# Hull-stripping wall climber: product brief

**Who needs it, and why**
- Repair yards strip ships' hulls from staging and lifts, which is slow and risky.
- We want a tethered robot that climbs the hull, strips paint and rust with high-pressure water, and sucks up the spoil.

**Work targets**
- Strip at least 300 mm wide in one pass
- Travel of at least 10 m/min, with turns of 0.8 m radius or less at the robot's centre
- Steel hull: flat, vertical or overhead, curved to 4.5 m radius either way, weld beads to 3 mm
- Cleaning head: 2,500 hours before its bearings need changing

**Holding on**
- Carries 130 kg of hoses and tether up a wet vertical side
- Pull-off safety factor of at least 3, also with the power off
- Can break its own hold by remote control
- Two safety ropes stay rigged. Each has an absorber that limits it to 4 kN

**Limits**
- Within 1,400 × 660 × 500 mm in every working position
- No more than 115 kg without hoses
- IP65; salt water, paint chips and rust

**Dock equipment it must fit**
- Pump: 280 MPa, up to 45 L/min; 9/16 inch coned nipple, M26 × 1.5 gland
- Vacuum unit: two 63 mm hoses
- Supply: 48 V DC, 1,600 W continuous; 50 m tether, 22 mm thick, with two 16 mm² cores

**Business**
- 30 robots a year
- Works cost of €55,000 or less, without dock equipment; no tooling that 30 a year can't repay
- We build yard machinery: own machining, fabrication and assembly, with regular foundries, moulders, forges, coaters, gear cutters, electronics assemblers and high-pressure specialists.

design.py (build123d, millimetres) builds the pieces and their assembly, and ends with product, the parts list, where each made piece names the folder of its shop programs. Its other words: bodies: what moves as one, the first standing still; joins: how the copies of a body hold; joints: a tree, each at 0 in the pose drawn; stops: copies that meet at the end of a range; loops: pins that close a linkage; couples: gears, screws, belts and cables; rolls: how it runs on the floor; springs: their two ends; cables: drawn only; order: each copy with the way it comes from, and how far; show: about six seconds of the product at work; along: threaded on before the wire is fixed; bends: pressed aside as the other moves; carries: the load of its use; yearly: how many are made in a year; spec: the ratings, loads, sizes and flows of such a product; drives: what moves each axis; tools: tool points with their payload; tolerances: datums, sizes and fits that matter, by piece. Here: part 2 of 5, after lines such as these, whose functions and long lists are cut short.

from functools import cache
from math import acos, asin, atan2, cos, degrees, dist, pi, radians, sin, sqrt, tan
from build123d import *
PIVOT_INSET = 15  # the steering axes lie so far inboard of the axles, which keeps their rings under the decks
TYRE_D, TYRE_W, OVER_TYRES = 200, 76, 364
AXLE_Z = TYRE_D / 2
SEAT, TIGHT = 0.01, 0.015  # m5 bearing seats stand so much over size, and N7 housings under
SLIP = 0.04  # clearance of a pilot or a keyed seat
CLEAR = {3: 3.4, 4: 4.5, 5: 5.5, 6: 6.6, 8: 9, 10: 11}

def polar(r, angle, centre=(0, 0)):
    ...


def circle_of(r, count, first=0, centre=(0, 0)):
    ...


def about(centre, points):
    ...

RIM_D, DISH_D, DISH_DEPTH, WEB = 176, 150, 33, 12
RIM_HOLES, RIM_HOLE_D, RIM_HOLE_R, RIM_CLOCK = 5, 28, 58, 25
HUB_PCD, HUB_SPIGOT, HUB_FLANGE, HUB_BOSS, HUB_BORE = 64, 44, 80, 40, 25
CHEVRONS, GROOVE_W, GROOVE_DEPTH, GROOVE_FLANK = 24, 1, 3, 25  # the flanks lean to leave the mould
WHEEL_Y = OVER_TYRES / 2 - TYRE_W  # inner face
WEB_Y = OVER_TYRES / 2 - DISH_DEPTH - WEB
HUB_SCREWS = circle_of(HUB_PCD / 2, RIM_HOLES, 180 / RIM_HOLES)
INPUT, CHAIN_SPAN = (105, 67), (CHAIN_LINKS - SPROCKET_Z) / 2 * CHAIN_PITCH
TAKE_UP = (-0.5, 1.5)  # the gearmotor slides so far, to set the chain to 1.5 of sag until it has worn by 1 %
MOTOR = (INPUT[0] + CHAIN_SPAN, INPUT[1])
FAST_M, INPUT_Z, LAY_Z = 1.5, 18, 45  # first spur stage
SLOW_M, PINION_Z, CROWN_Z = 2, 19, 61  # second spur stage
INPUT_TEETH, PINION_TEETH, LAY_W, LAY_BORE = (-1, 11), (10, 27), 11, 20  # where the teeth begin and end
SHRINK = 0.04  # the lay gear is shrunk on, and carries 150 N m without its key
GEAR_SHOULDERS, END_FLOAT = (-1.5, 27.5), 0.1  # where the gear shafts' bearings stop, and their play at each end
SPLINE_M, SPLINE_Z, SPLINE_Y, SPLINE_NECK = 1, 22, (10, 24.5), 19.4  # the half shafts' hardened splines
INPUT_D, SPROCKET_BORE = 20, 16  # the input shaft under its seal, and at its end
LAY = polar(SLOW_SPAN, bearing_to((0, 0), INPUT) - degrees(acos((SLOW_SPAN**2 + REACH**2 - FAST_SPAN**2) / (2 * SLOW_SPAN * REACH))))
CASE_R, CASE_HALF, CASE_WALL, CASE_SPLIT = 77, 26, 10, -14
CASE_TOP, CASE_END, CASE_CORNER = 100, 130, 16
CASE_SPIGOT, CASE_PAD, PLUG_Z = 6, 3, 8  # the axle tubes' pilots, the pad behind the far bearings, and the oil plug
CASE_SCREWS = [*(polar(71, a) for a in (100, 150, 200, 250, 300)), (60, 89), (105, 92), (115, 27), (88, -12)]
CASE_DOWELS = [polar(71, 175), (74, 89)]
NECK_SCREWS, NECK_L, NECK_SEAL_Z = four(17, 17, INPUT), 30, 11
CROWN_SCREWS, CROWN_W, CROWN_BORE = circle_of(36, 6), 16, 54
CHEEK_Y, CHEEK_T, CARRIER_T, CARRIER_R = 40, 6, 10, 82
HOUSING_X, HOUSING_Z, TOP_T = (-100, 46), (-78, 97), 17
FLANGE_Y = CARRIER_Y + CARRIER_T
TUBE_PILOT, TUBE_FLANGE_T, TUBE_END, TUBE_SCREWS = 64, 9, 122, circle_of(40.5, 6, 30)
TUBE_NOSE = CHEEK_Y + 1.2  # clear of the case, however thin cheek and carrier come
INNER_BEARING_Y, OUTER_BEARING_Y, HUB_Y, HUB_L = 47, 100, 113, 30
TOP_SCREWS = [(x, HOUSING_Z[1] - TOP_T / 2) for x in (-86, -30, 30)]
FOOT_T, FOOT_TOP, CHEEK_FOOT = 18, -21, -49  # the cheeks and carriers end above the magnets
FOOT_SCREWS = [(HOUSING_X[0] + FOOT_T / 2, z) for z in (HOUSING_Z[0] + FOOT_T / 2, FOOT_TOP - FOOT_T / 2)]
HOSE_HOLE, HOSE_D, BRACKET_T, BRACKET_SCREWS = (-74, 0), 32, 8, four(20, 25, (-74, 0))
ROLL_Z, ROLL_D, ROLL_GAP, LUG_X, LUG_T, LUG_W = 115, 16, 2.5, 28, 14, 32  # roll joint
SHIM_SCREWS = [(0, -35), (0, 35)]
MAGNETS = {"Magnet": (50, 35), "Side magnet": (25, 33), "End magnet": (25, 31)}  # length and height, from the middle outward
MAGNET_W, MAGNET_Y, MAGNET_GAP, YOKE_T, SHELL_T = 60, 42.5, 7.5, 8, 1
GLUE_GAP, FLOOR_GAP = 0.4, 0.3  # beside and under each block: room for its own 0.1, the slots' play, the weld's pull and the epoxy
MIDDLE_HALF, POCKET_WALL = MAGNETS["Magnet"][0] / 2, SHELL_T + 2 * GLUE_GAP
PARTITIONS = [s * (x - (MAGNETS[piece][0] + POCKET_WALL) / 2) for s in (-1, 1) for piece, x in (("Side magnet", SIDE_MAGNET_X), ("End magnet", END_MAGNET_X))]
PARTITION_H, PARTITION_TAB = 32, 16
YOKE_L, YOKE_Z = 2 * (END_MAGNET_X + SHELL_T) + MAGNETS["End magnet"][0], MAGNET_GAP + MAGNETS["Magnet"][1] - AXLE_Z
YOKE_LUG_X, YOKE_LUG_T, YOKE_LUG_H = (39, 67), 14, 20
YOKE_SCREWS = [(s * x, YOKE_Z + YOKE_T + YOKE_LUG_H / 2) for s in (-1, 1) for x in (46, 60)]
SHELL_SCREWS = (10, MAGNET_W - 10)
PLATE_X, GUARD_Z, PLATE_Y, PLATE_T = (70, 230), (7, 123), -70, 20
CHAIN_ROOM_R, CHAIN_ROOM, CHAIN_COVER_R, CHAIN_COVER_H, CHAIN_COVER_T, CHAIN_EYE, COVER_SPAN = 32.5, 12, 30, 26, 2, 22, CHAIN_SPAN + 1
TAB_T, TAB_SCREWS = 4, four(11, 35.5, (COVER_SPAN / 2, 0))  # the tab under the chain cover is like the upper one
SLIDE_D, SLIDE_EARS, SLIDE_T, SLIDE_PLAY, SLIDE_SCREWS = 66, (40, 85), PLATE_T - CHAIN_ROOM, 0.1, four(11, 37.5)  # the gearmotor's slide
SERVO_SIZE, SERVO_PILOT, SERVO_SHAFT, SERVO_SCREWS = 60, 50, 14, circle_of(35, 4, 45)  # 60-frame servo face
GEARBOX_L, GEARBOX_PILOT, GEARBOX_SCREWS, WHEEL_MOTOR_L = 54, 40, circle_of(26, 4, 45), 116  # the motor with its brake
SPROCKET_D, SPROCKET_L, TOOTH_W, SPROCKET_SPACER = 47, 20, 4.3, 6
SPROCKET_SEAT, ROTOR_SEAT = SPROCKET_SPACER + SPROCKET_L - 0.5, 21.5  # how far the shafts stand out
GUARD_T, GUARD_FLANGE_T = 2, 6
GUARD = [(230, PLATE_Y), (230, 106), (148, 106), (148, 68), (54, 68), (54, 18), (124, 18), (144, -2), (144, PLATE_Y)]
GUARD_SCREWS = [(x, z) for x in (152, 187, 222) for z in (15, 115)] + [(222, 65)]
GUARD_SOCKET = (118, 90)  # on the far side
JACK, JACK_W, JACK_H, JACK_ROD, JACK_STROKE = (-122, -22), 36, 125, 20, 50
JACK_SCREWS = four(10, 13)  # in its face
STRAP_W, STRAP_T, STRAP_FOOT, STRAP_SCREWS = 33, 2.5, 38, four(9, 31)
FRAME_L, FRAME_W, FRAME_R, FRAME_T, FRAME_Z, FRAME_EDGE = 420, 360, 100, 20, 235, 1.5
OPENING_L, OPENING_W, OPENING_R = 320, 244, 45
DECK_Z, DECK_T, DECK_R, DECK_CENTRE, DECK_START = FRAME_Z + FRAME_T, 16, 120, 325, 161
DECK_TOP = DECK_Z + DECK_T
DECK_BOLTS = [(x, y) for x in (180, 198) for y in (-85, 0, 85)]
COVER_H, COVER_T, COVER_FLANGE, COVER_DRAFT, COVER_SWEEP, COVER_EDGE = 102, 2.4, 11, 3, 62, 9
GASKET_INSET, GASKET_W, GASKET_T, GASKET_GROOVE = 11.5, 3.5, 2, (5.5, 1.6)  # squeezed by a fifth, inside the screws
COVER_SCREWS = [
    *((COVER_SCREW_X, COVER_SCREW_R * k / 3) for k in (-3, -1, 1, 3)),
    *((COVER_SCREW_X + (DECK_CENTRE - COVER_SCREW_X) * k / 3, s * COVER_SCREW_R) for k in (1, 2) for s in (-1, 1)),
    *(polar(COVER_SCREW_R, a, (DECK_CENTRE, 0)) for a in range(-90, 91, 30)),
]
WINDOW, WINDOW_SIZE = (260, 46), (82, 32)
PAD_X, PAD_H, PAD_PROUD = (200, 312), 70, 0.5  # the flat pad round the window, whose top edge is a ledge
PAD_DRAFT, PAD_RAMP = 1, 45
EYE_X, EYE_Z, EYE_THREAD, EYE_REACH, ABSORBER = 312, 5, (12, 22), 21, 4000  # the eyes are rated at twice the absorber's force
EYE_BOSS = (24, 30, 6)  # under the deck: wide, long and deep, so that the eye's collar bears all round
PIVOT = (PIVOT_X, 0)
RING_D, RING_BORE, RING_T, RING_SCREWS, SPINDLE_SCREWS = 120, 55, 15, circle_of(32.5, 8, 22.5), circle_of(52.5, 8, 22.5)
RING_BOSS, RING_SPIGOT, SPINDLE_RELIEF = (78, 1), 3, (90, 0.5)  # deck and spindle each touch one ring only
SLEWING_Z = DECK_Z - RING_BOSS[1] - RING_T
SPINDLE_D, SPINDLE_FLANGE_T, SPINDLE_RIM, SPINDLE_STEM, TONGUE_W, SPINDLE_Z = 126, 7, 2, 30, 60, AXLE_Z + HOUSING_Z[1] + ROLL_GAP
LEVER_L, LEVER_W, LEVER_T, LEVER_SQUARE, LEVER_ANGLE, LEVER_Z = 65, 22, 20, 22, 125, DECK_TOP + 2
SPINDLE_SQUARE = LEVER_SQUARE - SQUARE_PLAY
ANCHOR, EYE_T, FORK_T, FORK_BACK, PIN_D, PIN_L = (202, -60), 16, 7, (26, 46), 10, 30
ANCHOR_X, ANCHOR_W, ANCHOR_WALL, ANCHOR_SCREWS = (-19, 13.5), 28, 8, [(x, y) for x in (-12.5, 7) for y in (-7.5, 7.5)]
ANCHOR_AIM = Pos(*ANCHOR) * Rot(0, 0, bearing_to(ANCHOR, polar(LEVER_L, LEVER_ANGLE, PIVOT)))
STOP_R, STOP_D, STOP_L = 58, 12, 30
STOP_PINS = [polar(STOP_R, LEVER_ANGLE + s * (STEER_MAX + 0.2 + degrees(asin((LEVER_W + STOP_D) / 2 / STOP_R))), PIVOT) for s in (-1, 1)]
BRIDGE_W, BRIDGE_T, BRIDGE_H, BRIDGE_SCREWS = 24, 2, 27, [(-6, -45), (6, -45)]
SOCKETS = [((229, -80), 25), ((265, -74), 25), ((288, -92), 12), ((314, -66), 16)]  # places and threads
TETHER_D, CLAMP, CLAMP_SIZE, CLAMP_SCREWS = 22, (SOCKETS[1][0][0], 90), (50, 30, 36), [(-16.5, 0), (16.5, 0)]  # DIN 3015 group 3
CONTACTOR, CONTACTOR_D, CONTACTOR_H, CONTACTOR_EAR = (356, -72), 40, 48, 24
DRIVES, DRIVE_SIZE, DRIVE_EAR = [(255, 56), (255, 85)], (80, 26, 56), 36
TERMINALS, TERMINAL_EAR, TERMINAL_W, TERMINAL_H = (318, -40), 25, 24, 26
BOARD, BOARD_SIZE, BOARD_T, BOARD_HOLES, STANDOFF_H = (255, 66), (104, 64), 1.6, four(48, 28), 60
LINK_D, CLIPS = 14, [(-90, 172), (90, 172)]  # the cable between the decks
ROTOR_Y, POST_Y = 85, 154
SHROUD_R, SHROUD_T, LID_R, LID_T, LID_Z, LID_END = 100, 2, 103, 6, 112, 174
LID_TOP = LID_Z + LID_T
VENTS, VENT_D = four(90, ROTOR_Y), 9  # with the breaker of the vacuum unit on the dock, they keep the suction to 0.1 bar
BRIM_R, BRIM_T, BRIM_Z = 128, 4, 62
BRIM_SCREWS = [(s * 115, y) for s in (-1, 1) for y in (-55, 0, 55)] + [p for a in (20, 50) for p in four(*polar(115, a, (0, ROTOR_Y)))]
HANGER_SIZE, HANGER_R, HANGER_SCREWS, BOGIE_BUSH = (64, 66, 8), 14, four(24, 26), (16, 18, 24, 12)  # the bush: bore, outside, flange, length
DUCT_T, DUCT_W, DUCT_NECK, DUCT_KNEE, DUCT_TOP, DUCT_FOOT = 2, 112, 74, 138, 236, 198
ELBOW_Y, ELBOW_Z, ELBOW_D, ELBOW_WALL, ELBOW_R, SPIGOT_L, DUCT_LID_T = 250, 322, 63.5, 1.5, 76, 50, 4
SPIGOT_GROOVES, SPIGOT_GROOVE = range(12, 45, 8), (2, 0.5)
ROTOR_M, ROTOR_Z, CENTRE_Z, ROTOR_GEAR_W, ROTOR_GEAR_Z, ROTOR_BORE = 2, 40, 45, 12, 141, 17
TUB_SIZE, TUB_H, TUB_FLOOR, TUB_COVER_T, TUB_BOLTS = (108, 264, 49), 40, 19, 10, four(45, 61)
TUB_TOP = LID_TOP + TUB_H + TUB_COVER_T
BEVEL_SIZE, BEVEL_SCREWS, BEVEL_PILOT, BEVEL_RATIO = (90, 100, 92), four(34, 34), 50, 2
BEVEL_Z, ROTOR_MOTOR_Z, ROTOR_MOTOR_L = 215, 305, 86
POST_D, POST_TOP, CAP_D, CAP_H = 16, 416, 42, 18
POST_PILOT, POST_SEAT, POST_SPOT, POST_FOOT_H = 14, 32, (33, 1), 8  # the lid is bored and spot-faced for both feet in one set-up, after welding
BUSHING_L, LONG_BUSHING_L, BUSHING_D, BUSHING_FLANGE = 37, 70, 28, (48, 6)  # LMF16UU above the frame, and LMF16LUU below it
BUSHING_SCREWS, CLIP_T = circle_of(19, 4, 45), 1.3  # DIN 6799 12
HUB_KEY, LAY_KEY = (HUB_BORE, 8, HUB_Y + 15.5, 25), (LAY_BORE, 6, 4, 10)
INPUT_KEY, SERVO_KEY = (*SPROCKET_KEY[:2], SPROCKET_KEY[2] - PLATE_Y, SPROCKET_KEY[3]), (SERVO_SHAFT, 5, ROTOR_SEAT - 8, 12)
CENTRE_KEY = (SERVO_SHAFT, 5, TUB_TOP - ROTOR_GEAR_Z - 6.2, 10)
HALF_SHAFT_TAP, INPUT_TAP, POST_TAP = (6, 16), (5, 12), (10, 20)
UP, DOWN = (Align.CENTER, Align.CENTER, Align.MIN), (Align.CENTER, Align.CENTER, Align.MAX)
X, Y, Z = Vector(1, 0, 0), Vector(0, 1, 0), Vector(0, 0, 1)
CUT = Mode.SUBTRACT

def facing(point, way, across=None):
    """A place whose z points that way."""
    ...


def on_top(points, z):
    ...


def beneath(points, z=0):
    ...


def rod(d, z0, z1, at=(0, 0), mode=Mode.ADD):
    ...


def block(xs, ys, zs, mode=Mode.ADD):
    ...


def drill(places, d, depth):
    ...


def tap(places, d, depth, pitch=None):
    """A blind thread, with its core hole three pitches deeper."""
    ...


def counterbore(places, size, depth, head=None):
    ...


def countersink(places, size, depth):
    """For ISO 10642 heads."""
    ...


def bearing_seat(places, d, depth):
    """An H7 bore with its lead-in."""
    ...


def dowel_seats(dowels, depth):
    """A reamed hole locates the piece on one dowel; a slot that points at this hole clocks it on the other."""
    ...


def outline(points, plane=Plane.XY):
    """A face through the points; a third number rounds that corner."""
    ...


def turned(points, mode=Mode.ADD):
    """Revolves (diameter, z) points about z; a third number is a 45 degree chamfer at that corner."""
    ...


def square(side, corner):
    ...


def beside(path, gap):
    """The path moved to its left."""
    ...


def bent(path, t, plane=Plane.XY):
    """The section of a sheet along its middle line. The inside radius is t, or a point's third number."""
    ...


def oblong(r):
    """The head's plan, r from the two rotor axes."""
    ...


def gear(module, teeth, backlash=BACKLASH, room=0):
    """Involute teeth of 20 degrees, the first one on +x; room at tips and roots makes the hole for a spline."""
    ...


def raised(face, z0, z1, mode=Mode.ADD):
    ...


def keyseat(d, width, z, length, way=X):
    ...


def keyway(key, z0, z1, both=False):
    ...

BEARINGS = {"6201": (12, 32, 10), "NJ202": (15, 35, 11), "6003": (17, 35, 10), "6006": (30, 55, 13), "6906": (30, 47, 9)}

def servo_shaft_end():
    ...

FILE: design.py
def make_bushing(length):
    flange, thick = BUSHING_FLANGE
    with BuildPart() as bushing:
        turned([(POST_D + 0.04, 0), (flange, 0), (flange, thick), (BUSHING_D, thick), (BUSHING_D, length), (POST_D + 0.04, length)])
        drill(on_top(BUSHING_SCREWS, thick), CLEAR[4], thick)
    return bushing.part


def make_bogie_bush():
    """z = 0 is the mouth of its bore."""
    bore, outside, flange, length = BOGIE_BUSH
    with BuildPart() as bush:
        turned([(bore + 0.06, 1), (flange, 1), (flange, 0), (outside + 0.04, 0), (outside + 0.04, 1 - length, 0.4), (bore + 0.06, 1 - length)])
    return bush.part


def make_clip():
    with BuildPart() as clip:
        turned([(12, 0), (23, 0), (23, CLIP_T), (12, CLIP_T)])
        block((0, 12), (-5.2, 5.2), (0, CLIP_T), CUT)
    return clip.part


BEVEL_IN = BEVEL_Z - TUB_TOP


def make_bevel_gearbox():
    """The output points down, the input along +x."""
    long, wide, high = BEVEL_SIZE
    with BuildPart() as gearbox:
        Box(long, wide, high, align=UP)
        chamfer(gearbox.edges().filter_by(Axis.Z), 2)
        rod(BEVEL_PILOT - SLIP, -3, 0)
        with Locations(facing((long / 2, 0, BEVEL_IN), X)):
            Cylinder((BEVEL_PILOT - SLIP) / 2, 3, align=UP)
        turned([(0, -3), (20.1, -3), (20.1, 20), (56.1, 20), (56.1, BEVEL_IN - 14), (36.1, BEVEL_IN - 8.95), (0, BEVEL_IN - 8.95)], CUT)
        drill([facing((long / 2 + 3, 0, BEVEL_IN), X)], 20.1, 24)
        drill([facing((34.05, 0, BEVEL_IN), X)], 28.1, 16.1)
        drill(beneath(BEVEL_SCREWS), 6, 8)
        drill([facing((long / 2, y, BEVEL_IN + z), X) for y, z in BEVEL_SCREWS], 6, 8)
        drill(on_top(BEVEL_SCREWS, high), 5, 7)
    return gearbox.part


def make_bevel_output():
    """z points out of the gearbox, from its face."""
    out = TUB_TOP - ROTOR_GEAR_Z
    with BuildPart() as shaft:
        turned([(0, 9 - BEVEL_IN), (36, 9 - BEVEL_IN), (56, 14 - BEVEL_IN), (56, -20.05), (20, -20.05), (20, out - ROTOR_GEAR_W), (SERVO_SHAFT, out - ROTOR_GEAR_W), (SERVO_SHAFT, out - 0.5, 0.3), (0, out - 0.5)])
        keyseat(*CENTRE_KEY)
        drill([Pos(0, 0, out - 0.5)], 4, 11)
    return shaft.part


def make_bevel_input():
    with BuildPart() as shaft:
        turned([(0, -27), (17.6, -27), (27.6, -17), (27.6, -11), (20, -11), (20, 0), (0, 0)])
        servo_shaft_end()
    return shaft.part


# ---------------------------------------------------------------- wheels
def make_tyre():
    """It is vulcanised onto its rim."""
    r, flare = TYRE_D / 2, 6 * tan(radians(GROOVE_FLANK))
    section = outline([(-GROOVE_W / 2, 0), (GROOVE_W / 2, 0), (GROOVE_W / 2 + flare, 6), (-GROOVE_W / 2 - flare, 6)])
    with BuildPart() as tyre:
        turned([(RIM_D, -TYRE_W / 2), (TYRE_D, -TYRE_W / 2, 1.5), (TYRE_D, TYRE_W / 2, 1.5), (RIM_D, TYRE_W / 2)])
        for side in (-1, 1):  # herringbone: the two rows of grooves are half a pitch apart
            way = Vector(0, 1, side).normalized()
            start = Vector(r - GROOVE_DEPTH, 0, side * TYRE_W / 4) - way * 27
            groove = Solid.extrude(Plane(start, X.cross(way), way) * section, way * 60)
            with PolarLocations(0, CHEVRONS, 90 / CHEVRONS * side):
                add(groove, mode=CUT)
    return tyre.part


def make_rim():
    """Its inner face lies at z = 0."""
    back, face = WEB_Y - WHEEL_Y, TYRE_W - DISH_DEPTH
    with BuildPart() as rim:
        turned([(RIM_D - 12, 0, 0.5), (RIM_D, 0), (RIM_D, TYRE_W), (DISH_D, TYRE_W, 0.5), (DISH_D, face, 2), (HUB_SPIGOT, face, 0.5), (HUB_SPIGOT, back, 0.5), (RIM_D - 12, back, 4)])
        drill(on_top(circle_of(RIM_HOLE_R, RIM_HOLES), face), RIM_HOLE_D, WEB)
        counterbore(on_top(HUB_SCREWS, face), 6, WEB, 3)
    return rim.part


def make_hub():
    flange = WEB_Y - HUB_Y
    with BuildPart() as hub:
        turned([(HUB_BORE, 0, 0.5), (HUB_BOSS, 0, 1), (HUB_BOSS, flange - 10), (HUB_FLANGE, flange - 10, 0.5), (HUB_FLANGE, flange, 0.5), (HUB_SPIGOT - SLIP, flange), (HUB_SPIGOT - SLIP, HUB_L, 0.5), (HUB_BORE, HUB_L, 0.5)])
        keyway(HUB_KEY, 0, HUB_L, both=True)
        drill(on_top(HUB_SCREWS, flange), 6, 10)
    return hub.part


def make_hub_cap():
    with BuildPart() as cap:
        turned([(0, 0), (HUB_SPIGOT - 1.5, 0, 0.3), (HUB_SPIGOT - 1.5, 6, 0.5), (0, 6)])
        countersink([Pos(0, 0, 6)], 6, 6)
    return cap.part


def make_half_shaft():
    """z counts from the middle of the axle"""
    end, seat = HUB_Y + HUB_L - 1, 30 + SEAT
    with BuildPart() as shaft:
        turned([(0, SPLINE_Y[0] - 2), (SPLINE_NECK, SPLINE_Y[0] - 2, 1), (SPLINE_NECK, INNER_BEARING_Y - 3, 1), (36, INNER_BEARING_Y - 3, 0.3), (36, INNER_BEARING_Y, 0.3), (seat, INNER_BEARING_Y), (seat, HUB_Y, 0.5), (HUB_BORE - SLIP, HUB_Y), (HUB_BORE - SLIP, end, 0.5), (0, end)])
        raised(gear(SPLINE_M, SPLINE_Z), *SPLINE_Y)
        for way in (X, -X):
            keyseat(*HUB_KEY, way)
        tap([Pos(0, 0, end)], *HALF_SHAFT_TAP)
    return shaft.part


def make_axle_tube():
    """z counts from the middle of the axle"""
    face, seat = FLANGE_Y + TUBE_FLANGE_T, INNER_BEARING_Y + BEARINGS["6006"][2]
    with BuildPart() as tube:
        turned([(55 - TIGHT, TUBE_NOSE, 0.5), (TUBE_PILOT - SLIP, TUBE_NOSE, 0.5), (TUBE_PILOT - SLIP, FLANGE_Y), (94, FLANGE_Y, 0.5), (94, face, 0.5), (66, face), (66, TUBE_END, 1), (55 - TIGHT, TUBE_END, 0.5), (55 - TIGHT, OUTER_BEARING_Y), (49, OUTER_BEARING_Y), (49, seat), (55 - TIGHT, seat)])
        drill(on_top(TUBE_SCREWS, face), CLEAR[6], TUBE_FLANGE_T)
    return tube.part


# ---------------------------------------------------------------- gear case: x and y are the module's x and z, and z is its -y
def case_half(z0, z1, floor):
    with BuildSketch(mode=Mode.PRIVATE) as plan:
        Circle(CASE_R)
        add(outline([(0, 0), polar(CASE_R, -49), (108, -6, 20), (CASE_END, 40, 20), (CASE_END, CASE_TOP - CASE_CORNER, 4), (CASE_END - CASE_CORNER, CASE_TOP, 4), (48, CASE_TOP, 3), (48, CASE_R, 8.5), (0, CASE_R)]))
    with BuildSketch(mode=Mode.PRIVATE) as room:
        for centre, r in (((0, 0), 65), (LAY, 37), (INPUT, 18.5)):
            with Locations(centre):
                Circle(r)
    raised(plan.sketch, z0, z1)
    raised(room.sketch, *sorted((0, floor)), CUT)


CASE_ROOM = CASE_HALF - CASE_WALL
NEAR_FLOOR = CASE_SPLIT + GEAR_SHOULDERS[1] + BEARINGS["NJ202"][2] + END_FLOAT
FAR_FLOOR = CASE_SPLIT + GEAR_SHOULDERS[0] - BEARINGS["NJ202"][2] - END_FLOAT
OIL_PLUG = facing((0, -CASE_R, PLUG_Z), -Y)  # the case is filled with 0.2 litres of fluid grease


def make_near_case():
    with BuildPart() as case:
        case_half(0, CASE_HALF, CASE_ROOM)
        rod(55 - SLIP, CASE_HALF, CASE_HALF + CASE_SPIGOT)
        bearing_seat([facing((0, 0, CASE_ROOM), -Z)], 47, CASE_WALL - 2 + END_FLOAT)
        rod(43, 0, CASE_HALF + CASE_SPIGOT, mode=CUT)
        bearing_seat(beneath([LAY], CASE_ROOM), 35, NEAR_FLOOR - CASE_ROOM)
        rod(27, 0, NEAR_FLOOR + 0.3, LAY, CUT)
        rod(26, 0, CASE_HALF, INPUT, CUT)
        drill([OIL_PLUG], 10, 13)
        tap(beneath(CASE_SCREWS), 5, 12)
        dowel_seats(CASE_DOWELS, 10)
        drill(on_top(TUBE_SCREWS, CASE_HALF), 6, CASE_WALL)
        drill(on_top(NECK_SCREWS[:1], CASE_HALF), 5, CASE_WALL)
        tap(on_top(NECK_SCREWS[1:], CASE_HALF), 5, 12)
    return case.part


def make_far_case():
    back = CASE_SPLIT - CHEEK_Y
    with BuildPart() as case:
        case_half(-CASE_HALF, 0, -CASE_ROOM)
        block((125, CASE_END), (0, CASE_TOP), (-CASE_HALF, 8 - CASE_HALF), CUT)
        with BuildSketch(Plane.XY.offset(-CASE_HALF)):
            SlotCenterPoint(((LAY[0] + INPUT[0]) / 2, (LAY[1] + INPUT[1]) / 2), INPUT, 39)
        extrude(amount=-CASE_PAD)
        rod(98, back, -CASE_HALF)
        rod(55 - SLIP, back - CASE_SPIGOT, back)
        rod(64, back + 11, 0, mode=CUT)
        bearing_seat([Pos(0, 0, back + 11)], 47, 9 + END_FLOAT)
        rod(43, back - CASE_SPIGOT, 0, mode=CUT)
        for at, number in ((LAY, "NJ202"), (INPUT, "6201")):
            bearing_seat(on_top([at], -CASE_ROOM), BEARINGS[number][1], -CASE_ROOM - FAR_FLOOR)
            rod(27, FAR_FLOOR - 0.3, 0, at, CUT)
        counterbore(beneath(CASE_SCREWS, -CASE_HALF), 5, CASE_HALF, 6)
        drill(on_top(CASE_DOWELS, 0), 3.97, 10)
        tap(beneath(TUBE_SCREWS, back), 6, 13)
    return case.part


def make_input_neck():
    x, z = INPUT
    with BuildPart() as neck:
        raised(outline([(x - 24, z - 24, 5), (CASE_END, z - 24, 5), (CASE_END, CASE_TOP - CASE_CORNER, 4), (CASE_END - CASE_CORNER, CASE_TOP, 4), (x - 24, CASE_TOP, 5)]), 0, NECK_L)
        rod(26 - SLIP, -3, 0, INPUT)
        rod(INPUT_D + 2, -3, NECK_L, INPUT, CUT)
        rod(30, NECK_SEAL_Z, NECK_L, INPUT, CUT)
        bearing_seat(on_top([INPUT], NECK_L), 35, BEARINGS["6003"][2] + END_FLOAT)
        drill(on_top(NECK_SCREWS, NECK_L), CLEAR[5], NECK_L)
    return neck.part


INPUT_START, INPUT_SHOULDER = GEAR_SHOULDERS[0] - BEARINGS["6201"][2], -PLATE_Y - BEARINGS["6003"][2]
LAY_ENDS = (GEAR_SHOULDERS[0] - BEARINGS["NJ202"][2] + 0.2, GEAR_SHOULDERS[1] + BEARINGS["NJ202"][2] - 0.2)


def make_input_shaft():
    """z counts from the module's middle"""
    far, end = GEAR_SHOULDERS[0], SPROCKET_SEAT - PLATE_Y
    with BuildPart() as shaft:
        turned([(0, INPUT_START), (12 + SEAT, INPUT_START, 0.5), (12 + SEAT, far), (16, far), (16, INPUT_TEETH[0]), (INPUT_D, INPUT_TEETH[0]), (INPUT_D, INPUT_SHOULDER, 0.5), (17 + SEAT, INPUT_SHOULDER), (17 + SEAT, -PLATE_Y - 0.2, 0.3), (SPROCKET_BORE - SLIP, -PLATE_Y - 0.2), (SPROCKET_BORE - SLIP, end, 0.5), (0, end)])
        raised(gear(FAST_M, INPUT_Z), *INPUT_TEETH)
        keyseat(*INPUT_KEY)
        tap([Pos(0, 0, end)], *INPUT_TAP)
    return shaft.part


def make_layshaft():
    """Its roller bearings carry 3.8 kN each at the peak torque, and bear 10; z counts from the module's middle"""
    (start, end), (far, near) = LAY_ENDS, GEAR_SHOULDERS
    with BuildPart() as shaft:
        turned([(0, start), (15 + SEAT, start, 0.5), (15 + SEAT, far), (LAY_BORE + SHRINK, far, 0.5), (LAY_BORE + SHRINK, near), (15 + SEAT, near), (15 + SEAT, end, 0.5), (0, end)])
        raised(gear(SLOW_M, PINION_Z), *PINION_TEETH)
        keyseat(*LAY_KEY)
    return shaft.part


def make_lay_gear():
    with BuildPart() as wheel:
        raised(gear(FAST_M, LAY_Z), 0, LAY_W)
        keyway(LAY_KEY, 0, LAY_W)
    return wheel.part


def make_crown_gear():
    with BuildPart() as wheel:
        raised(gear(SLOW_M, CROWN_Z), 0, CROWN_W)
        rod(102, CROWN_W - 6, CROWN_W, mode=CUT)
        turned([(0, 0), (CROWN_BORE + 2, 0), (CROWN_BORE, 1), (CROWN_BORE, CROWN_W), (0, CROWN_W)], CUT)
        drill(on_top(CROWN_SCREWS, CROWN_W), CLEAR[6], CROWN_W)
    return wheel.part


# ---------------------------------------------------------------- module housing
def make_cheek():
    (x0, x1), (z0, z1) = HOUSING_X, HOUSING_Z
    with BuildPart() as cheek:
        raised(outline([(x0, z0, 3), (x0 + FOOT_T, z0, 3), (x0 + FOOT_T, CHEEK_FOOT, 1), (x1, CHEEK_FOOT, 6), (x1, z1, 3), (x0, z1, 3)]), 0, CHEEK_T)
        rod(TUBE_PILOT + 0.4, 0, CHEEK_T, mode=CUT)
        drill(on_top(TUBE_SCREWS + TOP_SCREWS, CHEEK_T), CLEAR[6], CHEEK_T)
        drill(on_top(FOOT_SCREWS, CHEEK_T), CLEAR[8], CHEEK_T)
    return cheek.part


def make_magnet_carrier():
    with BuildPart() as carrier:
        raised(Face(Wire.make_circle(CARRIER_R)), 0, CARRIER_T)
        raised(outline([(50, -20, 6), (2 * CARRIER_R, -20), (2 * CARRIER_R, CARRIER_R), (50, CARRIER_R)]), 0, CARRIER_T, CUT)  # clears the guard
        block((-CARRIER_R, CARRIER_R), (-CARRIER_R, CHEEK_FOOT), (0, CARRIER_T), CUT)
        rod(TUBE_PILOT + 0.4, 0, CARRIER_T, mode=CUT)
        drill(on_top(TUBE_SCREWS, CARRIER_T), CLEAR[6], CARRIER_T)
        drill(on_top(YOKE_SCREWS, CARRIER_T), 6, CARRIER_T)
    return carrier.part


def on_flanks(points, half):
    return [facing((x, s * half, z), Y * s) for s in (-1, 1) for x, z in points]


def make_housing_top():
    top = HOUSING_Z[1]
    with BuildPart() as bar:
        block(HOUSING_X, (-CHEEK_Y, CHEEK_Y), (top - TOP_T, top))
        for s in (-1, 1):
            block(sorted((s * LUG_X, s * (LUG_X + LUG_T))), (-LUG_W / 2, LUG_W / 2), (top, ROLL_Z + 14))
        drill([facing((LUG_X + LUG_T, 0, ROLL_Z), X)], 20, 2 * (LUG_X + LUG_T))
        drill(on_top([HOSE_HOLE], top), HOSE_D, TOP_T)
        tap(on_top(BRACKET_SCREWS, top), 4, 8)
        tap(on_top(SHIM_SCREWS, top), 4, 9)
        tap(on_flanks(TOP_SCREWS, CHEEK_Y), 6, 12)
    return bar.part


def make_hose_bracket():
    """In a climb straight up, the hoses' support grips are shackled through the lower one's hole; across the hull they hang from the decks' eyes."""
    with BuildPart() as bracket:
        raised(outline([(-104, 32, 1), (-104, 0, 3.5), (-120, 0, 1), (-120, -27, 1), (-104, -27, 3.5), (-104, -32, 1), (-44, -32, 1), (-44, 32, 1)]), 0, BRACKET_T)
        drill(on_top([HOSE_HOLE], BRACKET_T), HOSE_D, BRACKET_T)
        countersink(on_top(BRACKET_SCREWS, BRACKET_T), 4, BRACKET_T)
    return bracket.part


def make_roll_pin():
    half = LUG_X + LUG_T
    with BuildPart() as pin:
        turned([(0, -half), (ROLL_D - SLIP, -half, 1), (ROLL_D - SLIP, half, 1), (0, half)])
        block((ROLL_D / 2 - 1, ROLL_D), (-8, 8), (-6, 6), CUT)
    return pin.part


def make_roll_shim():
    with BuildPart() as shim:  # locks the roll of module A
        with BuildSketch():
            RectangleRounded(40, 2 * CHEEK_Y, 4)
        extrude(amount=ROLL_GAP)
        drill(on_top(SHIM_SCREWS, ROLL_GAP), CLEAR[4], ROLL_GAP)
    return shim.part


def make_jack_foot():
    x0, x1, (y0, y1) = JACK[0] - 24, HOUSING_X[0] - 3, (JACK[1] - STRAP_FOOT, JACK[1] + STRAP_FOOT)
    z0, z1, back, front = HOUSING_Z[0], HOUSING_Z[0] + FOOT_T, HOUSING_X[0], HOUSING_X[0] + FOOT_T
    with BuildPart() as foot:
        raised(outline([(x0, y0, 1), (x1, y0, 1), (x1, -CHEEK_Y, 3), (front, -CHEEK_Y), (front, CHEEK_Y), (back, CHEEK_Y), (back, y1, 10), (x0, y1, 1)]), z0, z1)
        block((back, front), (-CHEEK_Y, CHEEK_Y), (z1, FOOT_TOP))  # between the cheeks
        drill(on_top([JACK], z1), JACK_ROD + 0.5, FOOT_T)
        drill(on_top(about(JACK, STRAP_SCREWS), z1), 5, FOOT_T)
        counterbore(beneath(about(JACK, JACK_SCREWS), z0), 5, FOOT_T)
        tap(on_flanks(FOOT_SCREWS, CHEEK_Y), 8, 16)
    return foot.part


STRAP = [(STRAP_FOOT, STRAP_T / 2), ((JACK_W + STRAP_T) / 2 + 0.3, STRAP_T / 2), ((JACK_W + STRAP_T) / 2 + 0.3, JACK_H)]


def make_strap_leg():
    with BuildPart() as leg:
        extrude(bent(STRAP, STRAP_T, Plane.YZ), STRAP_W / 2, both=True)
        drill(on_top([p for p in STRAP_SCREWS if p[1] > 0], STRAP_T), CLEAR[5], STRAP_T)
    return leg.part


def make_strap_top():
    with BuildPart() as plate:
        Box(STRAP_W, JACK_W + 2 * STRAP_T + 0.6, 4, align=UP)
        rod(22, 0, 4, mode=CUT)
    return plate.part


# ---------------------------------------------------------------- magnets: y is the module's z, and z runs outward from the blocks' inner face
YOKE_TOP, YOKE_FACE = YOKE_Z + YOKE_T, FLANGE_Y - MAGNET_Y
POCKET_Z = (-GLUE_GAP, MAGNET_W + GLUE_GAP)


def yoke_ends(out=0):
    """The places of the shell's screws on both end faces of the yoke."""
    return [facing((s * (YOKE_L / 2 + out), YOKE_Z + YOKE_T / 2, z), X * s) for s in (-1, 1) for z in SHELL_SCREWS]

def make_yoke():
    with BuildPart() as yoke:
        block((-YOKE_L / 2, YOKE_L / 2), (YOKE_Z, YOKE_TOP), (0, MAGNET_W))
        for s in (-1, 1):
            block(sorted(s * x for x in YOKE_LUG_X), (YOKE_TOP, YOKE_TOP + YOKE_LUG_H), (YOKE_FACE, YOKE_FACE + YOKE_LUG_T))
        drill(on_top(YOKE_SCREWS, YOKE_FACE + YOKE_LUG_T), CLEAR[6], YOKE_LUG_T)
        tap(yoke_ends(), 4, 9)
    return yoke.part


SHELL_HALF, SHELL_FLOOR = (YOKE_L + SHELL_T) / 2, MAGNET_GAP - AXLE_Z - FLOOR_GAP - SHELL_T / 2
SHELL_END = SHELL_FLOOR + MAGNETS["Magnet"][1] - MAGNETS["End magnet"][1]
SHELL = [(-SHELL_HALF, YOKE_TOP), (-SHELL_HALF, SHELL_END), (-MIDDLE_HALF, SHELL_FLOOR), (MIDDLE_HALF, SHELL_FLOOR), (SHELL_HALF, SHELL_END), (SHELL_HALF, YOKE_TOP)]
PARTITION_Y = YOKE_Z - 0.5 - PARTITION_H / 2


def make_magnet_shell():
    with BuildPart() as shell:
        raised(bent(SHELL, SHELL_T), *POCKET_Z)
        drill(yoke_ends(SHELL_T), CLEAR[4], SHELL_T)
    return shell.part


def make_shell_side():
    edge = beside(SHELL, -SHELL_T / 2)
    with BuildPart() as side:
        raised(outline([(*p, 2 * SHELL_T) if k in (1, 4) else p for k, p in enumerate(edge)]), 0, SHELL_T)
        with Locations(*on_top([(x, PARTITION_Y) for x in PARTITIONS], 0)):
            Box(SHELL_T + 0.2, PARTITION_TAB + 0.2, SHELL_T, align=UP, mode=CUT)
    return side.part


def make_partition():
    """x runs across the pack."""
    wide = POCKET_Z[1] - POCKET_Z[0]
    with BuildPart() as partition:
        with BuildSketch():
            Rectangle(wide, PARTITION_H)
            Rectangle(wide + 2 * SHELL_T, PARTITION_TAB)
        extrude(amount=SHELL_T)
    return partition.part


# ---------------------------------------------------------------- chain stage and guard
def chain_plan(r):
    """The chain cover's outline with its tabs, r from its two centres."""
    with BuildSketch(mode=Mode.PRIVATE) as plan:
        with Locations((COVER_SPAN / 2, 0)):
            SlotCenterToCenter(COVER_SPAN, 2 * r)
        with Locations((COVER_SPAN / 2, -r), (COVER_SPAN / 2, r)):
            RectangleRounded(2 * r - 22, 22, 4)
        fillet([v for v in plan.vertices() if abs(abs(v.Y) - r) < 1e-6 and 1 < v.X < COVER_SPAN - 1], 4)
    return plan.sketch


def slide_plan(travel=(0, 0), play=0):
    """The motor slide's outline about the gearbox, or the room that it travels in."""
    long = travel[1] - travel[0]
    with BuildSketch(mode=Mode.PRIVATE) as plan:
        with Locations((sum(travel) / 2, 0)):
            RectangleRounded(SLIDE_D + long + 2 * play, SLIDE_D + 2 * play, SLIDE_D / 2 - 1)
            RectangleRounded(SLIDE_EARS[0] + long + 2 * play, SLIDE_EARS[1] + 2 * play, 4)
        fillet([v for v in plan.vertices() if abs(abs(v.X - sum(travel) / 2) - (SLIDE_EARS[0] + long) / 2 - play) < 1e-6 and abs(v.Y) < SLIDE_D / 2], 6)
    return plan.sketch


def make_drive_plate():
    floor = PLATE_T - CHAIN_ROOM
    with BuildPart() as plate:
        raised(outline([(PLATE_X[0], GUARD_Z[0], 12), (PLATE_X[1], GUARD_Z[0]), (PLATE_X[1], GUARD_Z[1]), (PLATE_X[0], GUARD_Z[1], 6)]), 0, PLATE_T)
        raised(Pos(*INPUT) * chain_plan(CHAIN_ROOM_R), floor, PLATE_T, CUT)
        rod(27, 0, floor, INPUT, CUT)
        rod(34, SPROCKET_SPACER - 1, floor, INPUT, CUT)
        raised(Pos(*MOTOR) * slide_plan(TAKE_UP, SLIDE_PLAY), 0, SLIDE_T, CUT)
        tap(beneath(about(MOTOR, SLIDE_SCREWS), SLIDE_T), 5, 8.5)
        countersink(on_top(NECK_SCREWS, floor), 5, floor)
        counterbore(on_top(GUARD_SCREWS, PLATE_T), 4, PLATE_T, 4)
        drill(on_top(about(INPUT, TAB_SCREWS), floor), 3, floor)
    return plate.part


def make_motor_slide():
    """It lies flush in the back of the drive plate; its clamp screws are reached beside the motor, with the chain on"""
    with BuildPart() as slide:
        raised(slide_plan(), 0, SLIDE_T)
        rod(GEARBOX_PILOT, 0, SLIDE_T, mode=CUT)
        countersink(on_top(GEARBOX_SCREWS, SLIDE_T), 5, SLIDE_T)
        with BuildSketch():
            with Locations(*about((-sum(TAKE_UP) / 2, 0), SLIDE_SCREWS)):
                SlotCenterToCenter(TAKE_UP[1] - TAKE_UP[0], CLEAR[5])
        extrude(amount=SLIDE_T, mode=CUT)
    return slide.part


def make_chain_cover():
    with BuildPart() as cover:
        raised(chain_plan(CHAIN_COVER_R), 0, TAB_T)
        for r, high, mode in ((CHAIN_COVER_R, CHAIN_COVER_H, Mode.ADD), (CHAIN_COVER_R - CHAIN_COVER_T, CHAIN_COVER_H - CHAIN_COVER_T, CUT)):
            with BuildSketch():
                with Locations((COVER_SPAN / 2, 0)):
                    SlotCenterToCenter(COVER_SPAN, 2 * r)
            extrude(amount=high, mode=mode)
        drill(on_top([(0, 0), (COVER_SPAN, 0)], CHAIN_COVER_H), CHAIN_EYE, CHAIN_COVER_T)
        drill(on_top(TAB_SCREWS, TAB_T), CLEAR[3], TAB_T)
    return cover.part


GUARD_LINE = beside(GUARD, GUARD_T / 2)
GUARD_WALLS = {
    "end": [*GUARD_LINE[:3], (GUARD_LINE[3][0], GUARD[3][1] - GUARD_T)],
    "wing": [(GUARD[3][0], GUARD_LINE[3][1]), GUARD_LINE[4], (GUARD_LINE[5][0], GUARD[5][1] + GUARD_T)],
    "inner": [(GUARD[5][0], GUARD_LINE[5][1]), *GUARD_LINE[6:]],
}


def guard_wall(which):
    raised(bent(GUARD_WALLS[which], GUARD_T), GUARD_Z[0] + GUARD_T, GUARD_Z[1] - GUARD_T)


def make_guard_end_wall():
    with BuildPart() as wall:
        guard_wall("end")
    return wall.part


def make_guard_wing_wall():
    with BuildPart() as wall:
        guard_wall("wing")
        drill([facing((GUARD_SOCKET[0], GUARD[3][1], GUARD_SOCKET[1]), Y)], 16.5, GUARD_T)
    return wall.part


def make_socket_boss():
    with BuildPart() as boss:
        turned([(16, 0), (26, 0), (26, 8, 0.5), (16, 8)])
    return boss.part


def make_guard_inner_wall():
    with BuildPart() as wall:
        guard_wall("inner")
    return wall.part


def make_guard_plate():
    with BuildPart() as plate:
        raised(outline([(*p, 2 * GUARD_T) if k in (1, 2, 4) else p for k, p in enumerate(GUARD)]), 0, GUARD_T)
    return plate.part


def make_guard_flange():
    (x0, x1), (z0, z1) = (GUARD[-1][0] + GUARD_T, GUARD[0][0] - GUARD_T), (GUARD_Z[0] + GUARD_T, GUARD_Z[1] - GUARD_T)
    with BuildPart() as flange:
        block((x0, x1), (z0, z1), (0, GUARD_FLANGE_T))
        raised(outline([(x0 + 4, z0 + 12, 4), (x1 - 12, z0 + 12, 4), (x1 - 12, z1 - 11, 4), (x0 + 4, z1 - 11, 4)]), 0, GUARD_FLANGE_T, CUT)
        drill(on_top(GUARD_SCREWS, GUARD_FLANGE_T), 4, GUARD_FLANGE_T)
    return flange.part


# ---------------------------------------------------------------- frame, decks and steering
POSTS = [(0, -POST_Y), (0, POST_Y)]


def make_frame():
    with BuildPart() as frame:
        with BuildSketch():
            RectangleRounded(FRAME_L, FRAME_W, FRAME_R)
            RectangleRounded(OPENING_L, OPENING_W, OPENING_R, mode=CUT)
        extrude(amount=FRAME_T)
        drill(on_top(POSTS, FRAME_T), 26, FRAME_T)
        chamfer(frame.edges().group_by(Axis.Z)[-1], FRAME_EDGE)
        counterbore(beneath([(s * x, y) for s in (-1, 1) for x, y in DECK_BOLTS]), 8, FRAME_T, 10)
        drill(on_top([p for post in POSTS for p in about(post, BUSHING_SCREWS)], FRAME_T), CLEAR[4], FRAME_T)
        tap(beneath(CLIPS), 4, 9)
    return frame.part


def deck_plan(inset=0, corner=3):
    r, x = DECK_R - inset, DECK_START + inset
    with BuildSketch(mode=Mode.PRIVATE) as plan:
        add(outline([(x, -r, corner), (DECK_CENTRE, -r), (DECK_CENTRE, r), (x, r, corner)] if corner else [(x, -r), (DECK_CENTRE, -r), (DECK_CENTRE, r), (x, r)]))
        with Locations((DECK_CENTRE, 0)):
            Circle(r)
    return plan.sketch.face()


def gasket_line(wide):
    return deck_plan(GASKET_INSET - wide / 2, 0.7 * wide) - deck_plan(GASKET_INSET + wide / 2, 0)


EYES = on_flanks([(EYE_X, EYE_Z)], DECK_R)
DRIVE_SCREWS = [(x + s * DRIVE_EAR, y) for x, y in DRIVES for s in (-1, 1)]
TERMINAL_SCREWS = about(TERMINALS, [(-TERMINAL_EAR, 0), (TERMINAL_EAR, 0)])
CONTACTOR_SCREWS = about(CONTACTOR, [(-CONTACTOR_EAR, 0), (CONTACTOR_EAR, 0)])


def make_deck():
    """x counts from the head."""
    with BuildPart() as deck:
        raised(deck_plan(), 0, DECK_T)
        raised(outline([(224, -52, 12), (290, -52, 12), (290, 28, 12), (224, 28, 12)]), 0, 10, CUT)
        wide, long, deep = EYE_BOSS
        for s in (-1, 1):
            x0, x1, y0, y1 = EYE_X - wide / 2, EYE_X + wide / 2, s * (DECK_R - long), s * DECK_R
            raised(outline([(x0, y1), (x0, y0, 5), (x1, y0, 5), (x1, y1)]), -deep, 0)
        rod(RING_BOSS[0], -RING_BOSS[1], 0, PIVOT)
        rod(RING_BORE - SLIP, -RING_BOSS[1] - RING_SPIGOT, 0, PIVOT)
        rod(SPINDLE_STEM + 4, -DECK_T, DECK_T, PIVOT, CUT)
        drill(on_top([PIVOT], DECK_T), 42, 7)
        drill(beneath(DECK_BOLTS), 8, 12)
        drill(beneath(DECK_BOLTS), 6.8, DECK_T - 1.5)
        counterbore(on_top(about(PIVOT, RING_SCREWS), DECK_T), 5, DECK_T + RING_BOSS[1])
        tap(beneath(about(CLAMP, CLAMP_SCREWS)), 6, 11)
        tap(on_top(COVER_SCREWS + about(PIVOT, BRIDGE_SCREWS), DECK_T), 4, 8)
        tap(on_top(DRIVE_SCREWS + TERMINAL_SCREWS + CONTACTOR_SCREWS + about(BOARD, BOARD_HOLES), DECK_T), 3, 7)
        counterbore([ANCHOR_AIM * p for p in beneath(ANCHOR_SCREWS)], 6, DECK_T)
        for at, d in SOCKETS:
            drill(on_top([at], DECK_T), d, DECK_T)
        drill(on_top(STOP_PINS, DECK_T), STOP_D - 0.03, DECK_T)
        raised(gasket_line(GASKET_GROOVE[0]), DECK_T - GASKET_GROOVE[1], DECK_T, CUT)
        tap(EYES, *EYE_THREAD)
    return deck.part


def cover_body(inset):
    """The cover's outside, or with an inset the room in it."""
    top, x, sweep = COVER_H - inset, DECK_START + COVER_FLANGE + inset, COVER_SWEEP - inset
    lean = top * tan(radians(COVER_DRAFT))
    with BuildPart(mode=Mode.PRIVATE) as body:
        extrude(deck_plan(COVER_FLANGE + inset, 0), top, dir=Z, taper=COVER_DRAFT)
        fillet([e for e in body.edges().group_by(Axis.Z)[-1] if abs(e.center().X - x - lean) < 0.1], sweep)
        fillet([e for e in body.edges().group_by(Axis.Z)[-1] if e.center().X > DECK_CENTRE + 1], COVER_EDGE - inset)
        ramp = inset * tan(radians(PAD_RAMP / 2))
        with BuildSketch(Plane(cover_wall(inset))):
            with Locations((sum(PAD_X) / 2 - WINDOW[0], PAD_H - WINDOW[1] - ramp)):
                RectangleRounded(PAD_X[1] - PAD_X[0] - 2 * ramp, 2 * PAD_H, 4 - ramp, align=(Align.CENTER, Align.MAX))
        extrude(amount=-5, taper=PAD_RAMP - 90)
        split(bisect_by=Plane.XY)
    return body.part


def cover_wall(inset=0):
    """The cover's pad at the middle of its window, facing out."""
    way = Vector(0, -cos(radians(PAD_DRAFT)), sin(radians(PAD_DRAFT)))
    return facing((WINDOW[0], COVER_FLANGE - PAD_PROUD + inset - DECK_R + WINDOW[1] * tan(radians(PAD_DRAFT)), WINDOW[1]), way)


def make_cover():
    with BuildPart() as cover:
        raised(deck_plan(), 0, COVER_T)
        add(cover_body(0))
        add(cover_body(COVER_T), mode=CUT)
        with BuildSketch(Plane((WINDOW[0], -DECK_R, WINDOW[1]), X, -Y)):
            RectangleRounded(*WINDOW_SIZE, 3)
        extrude(amount=-30, mode=CUT)
        drill(on_top(COVER_SCREWS, COVER_T), CLEAR[4], COVER_T)
    return cover.part


def make_pane():
    with BuildPart() as pane:
        with BuildSketch():
            RectangleRounded(WINDOW_SIZE[0] + 14, WINDOW_SIZE[1] + 14, 3)
        extrude(amount=2)
    return pane.part


def make_gasket():
    with BuildPart() as gasket:
        raised(gasket_line(GASKET_W), 0, GASKET_T)
    return gasket.part


LEVER_TOP = LEVER_Z + LEVER_T
SPINDLE_TOP = DECK_TOP + BRIDGE_H - 1  # the sensor's magnet lies 3 under the sensor


def make_spindle():
    """Its tongue stands over the axle; z counts from the hull"""
    under, rim, pin, (relief, deep) = SLEWING_Z - SPINDLE_FLANGE_T, SLEWING_Z + SPINDLE_RIM, AXLE_Z + ROLL_Z, SPINDLE_RELIEF
    with BuildPart() as spindle:
        turned([(0, under), (SPINDLE_D, under, 0.5), (SPINDLE_D, rim, 0.5), (RING_D + SLIP, rim), (RING_D + SLIP, SLEWING_Z), (relief, SLEWING_Z), (relief, SLEWING_Z - deep), (SPINDLE_STEM + 10, SLEWING_Z - deep), (SPINDLE_STEM + 10, rim + 6, 1), (SPINDLE_STEM, rim + 6), (SPINDLE_STEM, LEVER_Z, 0.8), (9, LEVER_Z), (9, SPINDLE_TOP, 0.3), (0, SPINDLE_TOP)])
        raised(outline([(*p, 4) for p in [(PIVOT_INSET + i * (LUG_X - 2), j * TONGUE_W / 2) for i, j in ((-1, -1), (1, -1), (1, 1), (-1, 1))]]), SPINDLE_Z, under)
        raised(square(SPINDLE_SQUARE, 4), LEVER_Z, LEVER_TOP)
        drill([facing((PIVOT_INSET + LUG_X, 0, pin), X)], ROLL_D, 2 * LUG_X)
        drill([facing((PIVOT_INSET, TONGUE_W / 2, pin), Y)], 8, TONGUE_W / 2)
        drill(on_top(SPINDLE_SCREWS, SLEWING_Z), 5, SPINDLE_FLANGE_T)
        drill([Pos(0, 0, SPINDLE_TOP)], 6.1, 3)
    return spindle.part


FORK_H, SQUARE_TURN = EYE_T + FORK_T, Rot(0, 0, -LEVER_ANGLE)
PIN_RECESS = PIN_L - FORK_H - 0.5  # the shoulder seats so deep under the eye, and the head stays clear of the fork


def pin_hole(at, floor):
    """Bored in line through both cheeks of a fork, whose slot begins at the floor; tapped below."""
    drill(on_top([at], floor + FORK_H), PIN_D, FORK_H + PIN_RECESS)
    drill(on_top([at], floor), 8, floor)


def make_lever():
    """Its arm lies along x, and its square along the roll pin"""
    (back, slot), top = FORK_BACK, LEVER_T + FORK_H
    with BuildPart() as lever:
        with BuildSketch() as plan:
            Circle(22)
            SlotCenterPoint((LEVER_L / 2, 0), (LEVER_L, 0), LEVER_W)
            fillet([v for v in plan.vertices() if abs(abs(v.Y) - LEVER_W / 2) < 1e-6 and v.X < back], 6)
        extrude(amount=LEVER_T)
        block((back, LEVER_L), (-LEVER_W / 2, LEVER_W / 2), (LEVER_T, top))
        rod(LEVER_W, LEVER_T, top, (LEVER_L, 0))
        block((slot, 2 * LEVER_L), (-LEVER_W, LEVER_W), (LEVER_T, LEVER_T + EYE_T), CUT)
        raised(SQUARE_TURN * square(LEVER_SQUARE, 3.5), 0, LEVER_T, CUT)
        pin_hole((LEVER_L, 0), LEVER_T)
        drill([SQUARE_TURN * facing((22, 0, LEVER_T / 2), X)], 6, 12)
    return lever.part


def make_anchor():
    """A fork that is screwed to the deck from below, and opens along x"""
    (back, front), floor, half = ANCHOR_X, LEVER_TOP - DECK_TOP, ANCHOR_W / 2
    with BuildPart() as anchor:
        raised(outline([(back, -half, 4), (front, -half, 4), (front, half, 4), (back, half, 4)]), 0, floor + FORK_H)
        block((back + ANCHOR_WALL, front), (-half, half), (floor, floor + EYE_T), CUT)
        pin_hole((0, 0), floor)
        tap(beneath(ANCHOR_SCREWS), 6, 13)
    return anchor.part


BRIDGE = [(-51, BRIDGE_T / 2), (-32, BRIDGE_T / 2), (-32, BRIDGE_H + BRIDGE_T / 2), (12, BRIDGE_H + BRIDGE_T / 2)]


def make_sensor_bridge():
    with BuildPart() as bridge:
        extrude(bent(BRIDGE, BRIDGE_T, Plane.YZ), BRIDGE_W / 2, both=True)
        drill(on_top(BRIDGE_SCREWS, BRIDGE_T), CLEAR[4], BRIDGE_T)
        drill(on_top([(-8, 0), (8, 0)], BRIDGE_H + BRIDGE_T), CLEAR[3], BRIDGE_T)
        drill([Pos(0, 0, BRIDGE_H + BRIDGE_T)], 8, BRIDGE_T)
    return bridge.part


def make_axis_board():
    with BuildPart() as board:
        Box(*BOARD_SIZE, BOARD_T, align=UP)
        drill(on_top(BOARD_HOLES, BOARD_T), 3.2, BOARD_T)
    return board.part


# ---------------------------------------------------------------- shroud and ducts: the duct pieces are drawn at +y, z counts from the hull
BRIM_TOP = BRIM_Z + BRIM_T
ROTORS = [(0, -ROTOR_Y), (0, ROTOR_Y)]


def make_brim():
    with BuildPart() as brim:
        raised(oblong(BRIM_R), 0, BRIM_T)
        raised(oblong(SHROUD_R - SHROUD_T - 2), 0, BRIM_T, CUT)
        countersink(on_top(BRIM_SCREWS, BRIM_T), 4, BRIM_T)
    return brim.part


WALL_ARC = degrees(acos(DUCT_W / 2 / (SHROUD_R - SHROUD_T)))


def make_shroud_wall():
    with BuildPart() as wall:
        raised(oblong(SHROUD_R), 0, LID_Z - BRIM_TOP)
        raised(oblong(SHROUD_R - SHROUD_T), 0, LID_Z - BRIM_TOP, CUT)
        x, y = polar(200, WALL_ARC, (0, ROTOR_Y))
        raised(outline([(0, -ROTOR_Y), (x, -y), (200, -y), (200, y), (x, y), (0, ROTOR_Y)]), 0, LID_Z - BRIM_TOP, Mode.INTERSECT)
    return wall.part


def make_shroud_lid():
    with BuildPart() as lid:
        raised(oblong(LID_R), 0, LID_T)
        Box(2 * LID_R, 2 * LID_END, LID_T, align=UP, mode=Mode.INTERSECT)
        drill(on_top(ROTORS, LID_T), 22, LID_T)
        drill(on_top(VENTS, LID_T), VENT_D, LID_T)
        drill(on_top(POSTS, LID_T), POST_PILOT, LID_T)
        drill(on_top(POSTS, LID_T), *POST_SPOT)
        drill(on_top(TUB_BOLTS + HANGER_SCREWS, LID_T), 6, LID_T)
    return lid.part


DUCT_OUT, DUCT_IN = ELBOW_Y + DUCT_NECK / 2 - 2, ELBOW_Y - DUCT_NECK / 2 + 2
DUCT_SIDE = [((DUCT_W - DUCT_T) / 2, BRIM_TOP), ((DUCT_W - DUCT_T) / 2, DUCT_KNEE + 6), ((DUCT_NECK - DUCT_T) / 2, DUCT_TOP - 0.2)]
DUCT_FRONT = [(DUCT_FOOT, BRIM_TOP + 0.77), (DUCT_OUT - DUCT_T / 2, DUCT_KNEE), (DUCT_OUT - DUCT_T / 2, DUCT_TOP)]
DUCT_BACK = [(LID_END - 1, LID_TOP + 0.33), (DUCT_IN + DUCT_T / 2, DUCT_TOP - 0.33)]


def between_duct_sides():
    inside = beside(DUCT_SIDE, DUCT_T / 2 + 0.02)
    right = [(inside[0][0], 0), (*inside[1], DUCT_T), inside[2], (inside[2][0], DUCT_TOP + 1)]
    extrude(outline(right + [(-p[0], *p[1:]) for p in right[::-1]], Plane.XZ), 400, both=True, mode=Mode.INTERSECT)


def make_duct_front():
    with BuildPart() as front:
        extrude(bent(DUCT_FRONT, DUCT_T, Plane.YZ), DUCT_W, both=True)
        between_duct_sides()
    return front.part


def make_duct_back():
    with BuildPart() as back:
        extrude(bent(DUCT_BACK, DUCT_T, Plane.YZ), DUCT_W, both=True)
        between_duct_sides()
    return back.part


def duct_side(hand):
    front, back = beside(DUCT_FRONT, -DUCT_T / 2), beside(DUCT_BACK, DUCT_T / 2)
    start = ROTOR_Y + (SHROUD_R - SHROUD_T) * sin(radians(WALL_ARC)) - 2
    extrude(bent([(hand * x, z) for x, z in DUCT_SIDE], DUCT_T, Plane.XZ), 400, both=True)
    extrude(outline([(start, BRIM_TOP), (front[0][0], BRIM_TOP), (*front[1], 2 * DUCT_T), front[2], (back[1][0], DUCT_TOP), (LID_END - 1, LID_TOP + 3), (LID_END - 1, LID_Z), (start, LID_Z)], Plane.YZ), DUCT_W, both=True, mode=Mode.INTERSECT)


def make_right_duct_side():
    with BuildPart() as side:
        duct_side(1)
    return side.part


def make_left_duct_side():
    with BuildPart() as side:
        duct_side(-1)
    return side.part


def make_duct_top():
    with BuildPart() as top:
        with BuildSketch():
            RectangleRounded(DUCT_NECK, DUCT_NECK - 2, 2)
            Circle(ELBOW_D / 2 - ELBOW_WALL, mode=CUT)
        extrude(amount=DUCT_LID_T)
    return top.part


def make_hose_spigot():
    """For a 63 mm suction hose."""
    bore = ELBOW_D - 2 * ELBOW_WALL - 1
    with BuildPart() as spigot:
        turned([(bore, 0), (ELBOW_D, 0), (ELBOW_D, SPIGOT_L, 0.6), (bore, SPIGOT_L, 0.3)])
        for z in SPIGOT_GROOVES:
            wide, root = SPIGOT_GROOVE[0], ELBOW_D - 2 * SPIGOT_GROOVE[1]
            turned([(root, z), (ELBOW_D + 1, z), (ELBOW_D + 1, z + wide), (root, z + wide)], CUT)
    return spigot.part


def round_the_head(section):
    """Leads a section in the xz plane round both rotors."""
    for turn in (Rot(0, 0, 0), Rot(0, 0, 180)):
        end = turn * Pos(0, ROTOR_Y) * section
        axis = Axis((turn * Pos(0, ROTOR_Y)).position, Z)
        revolve(end, axis, 180)
        extrude(end, 2 * ROTOR_Y, dir=-axis.position.normalized())
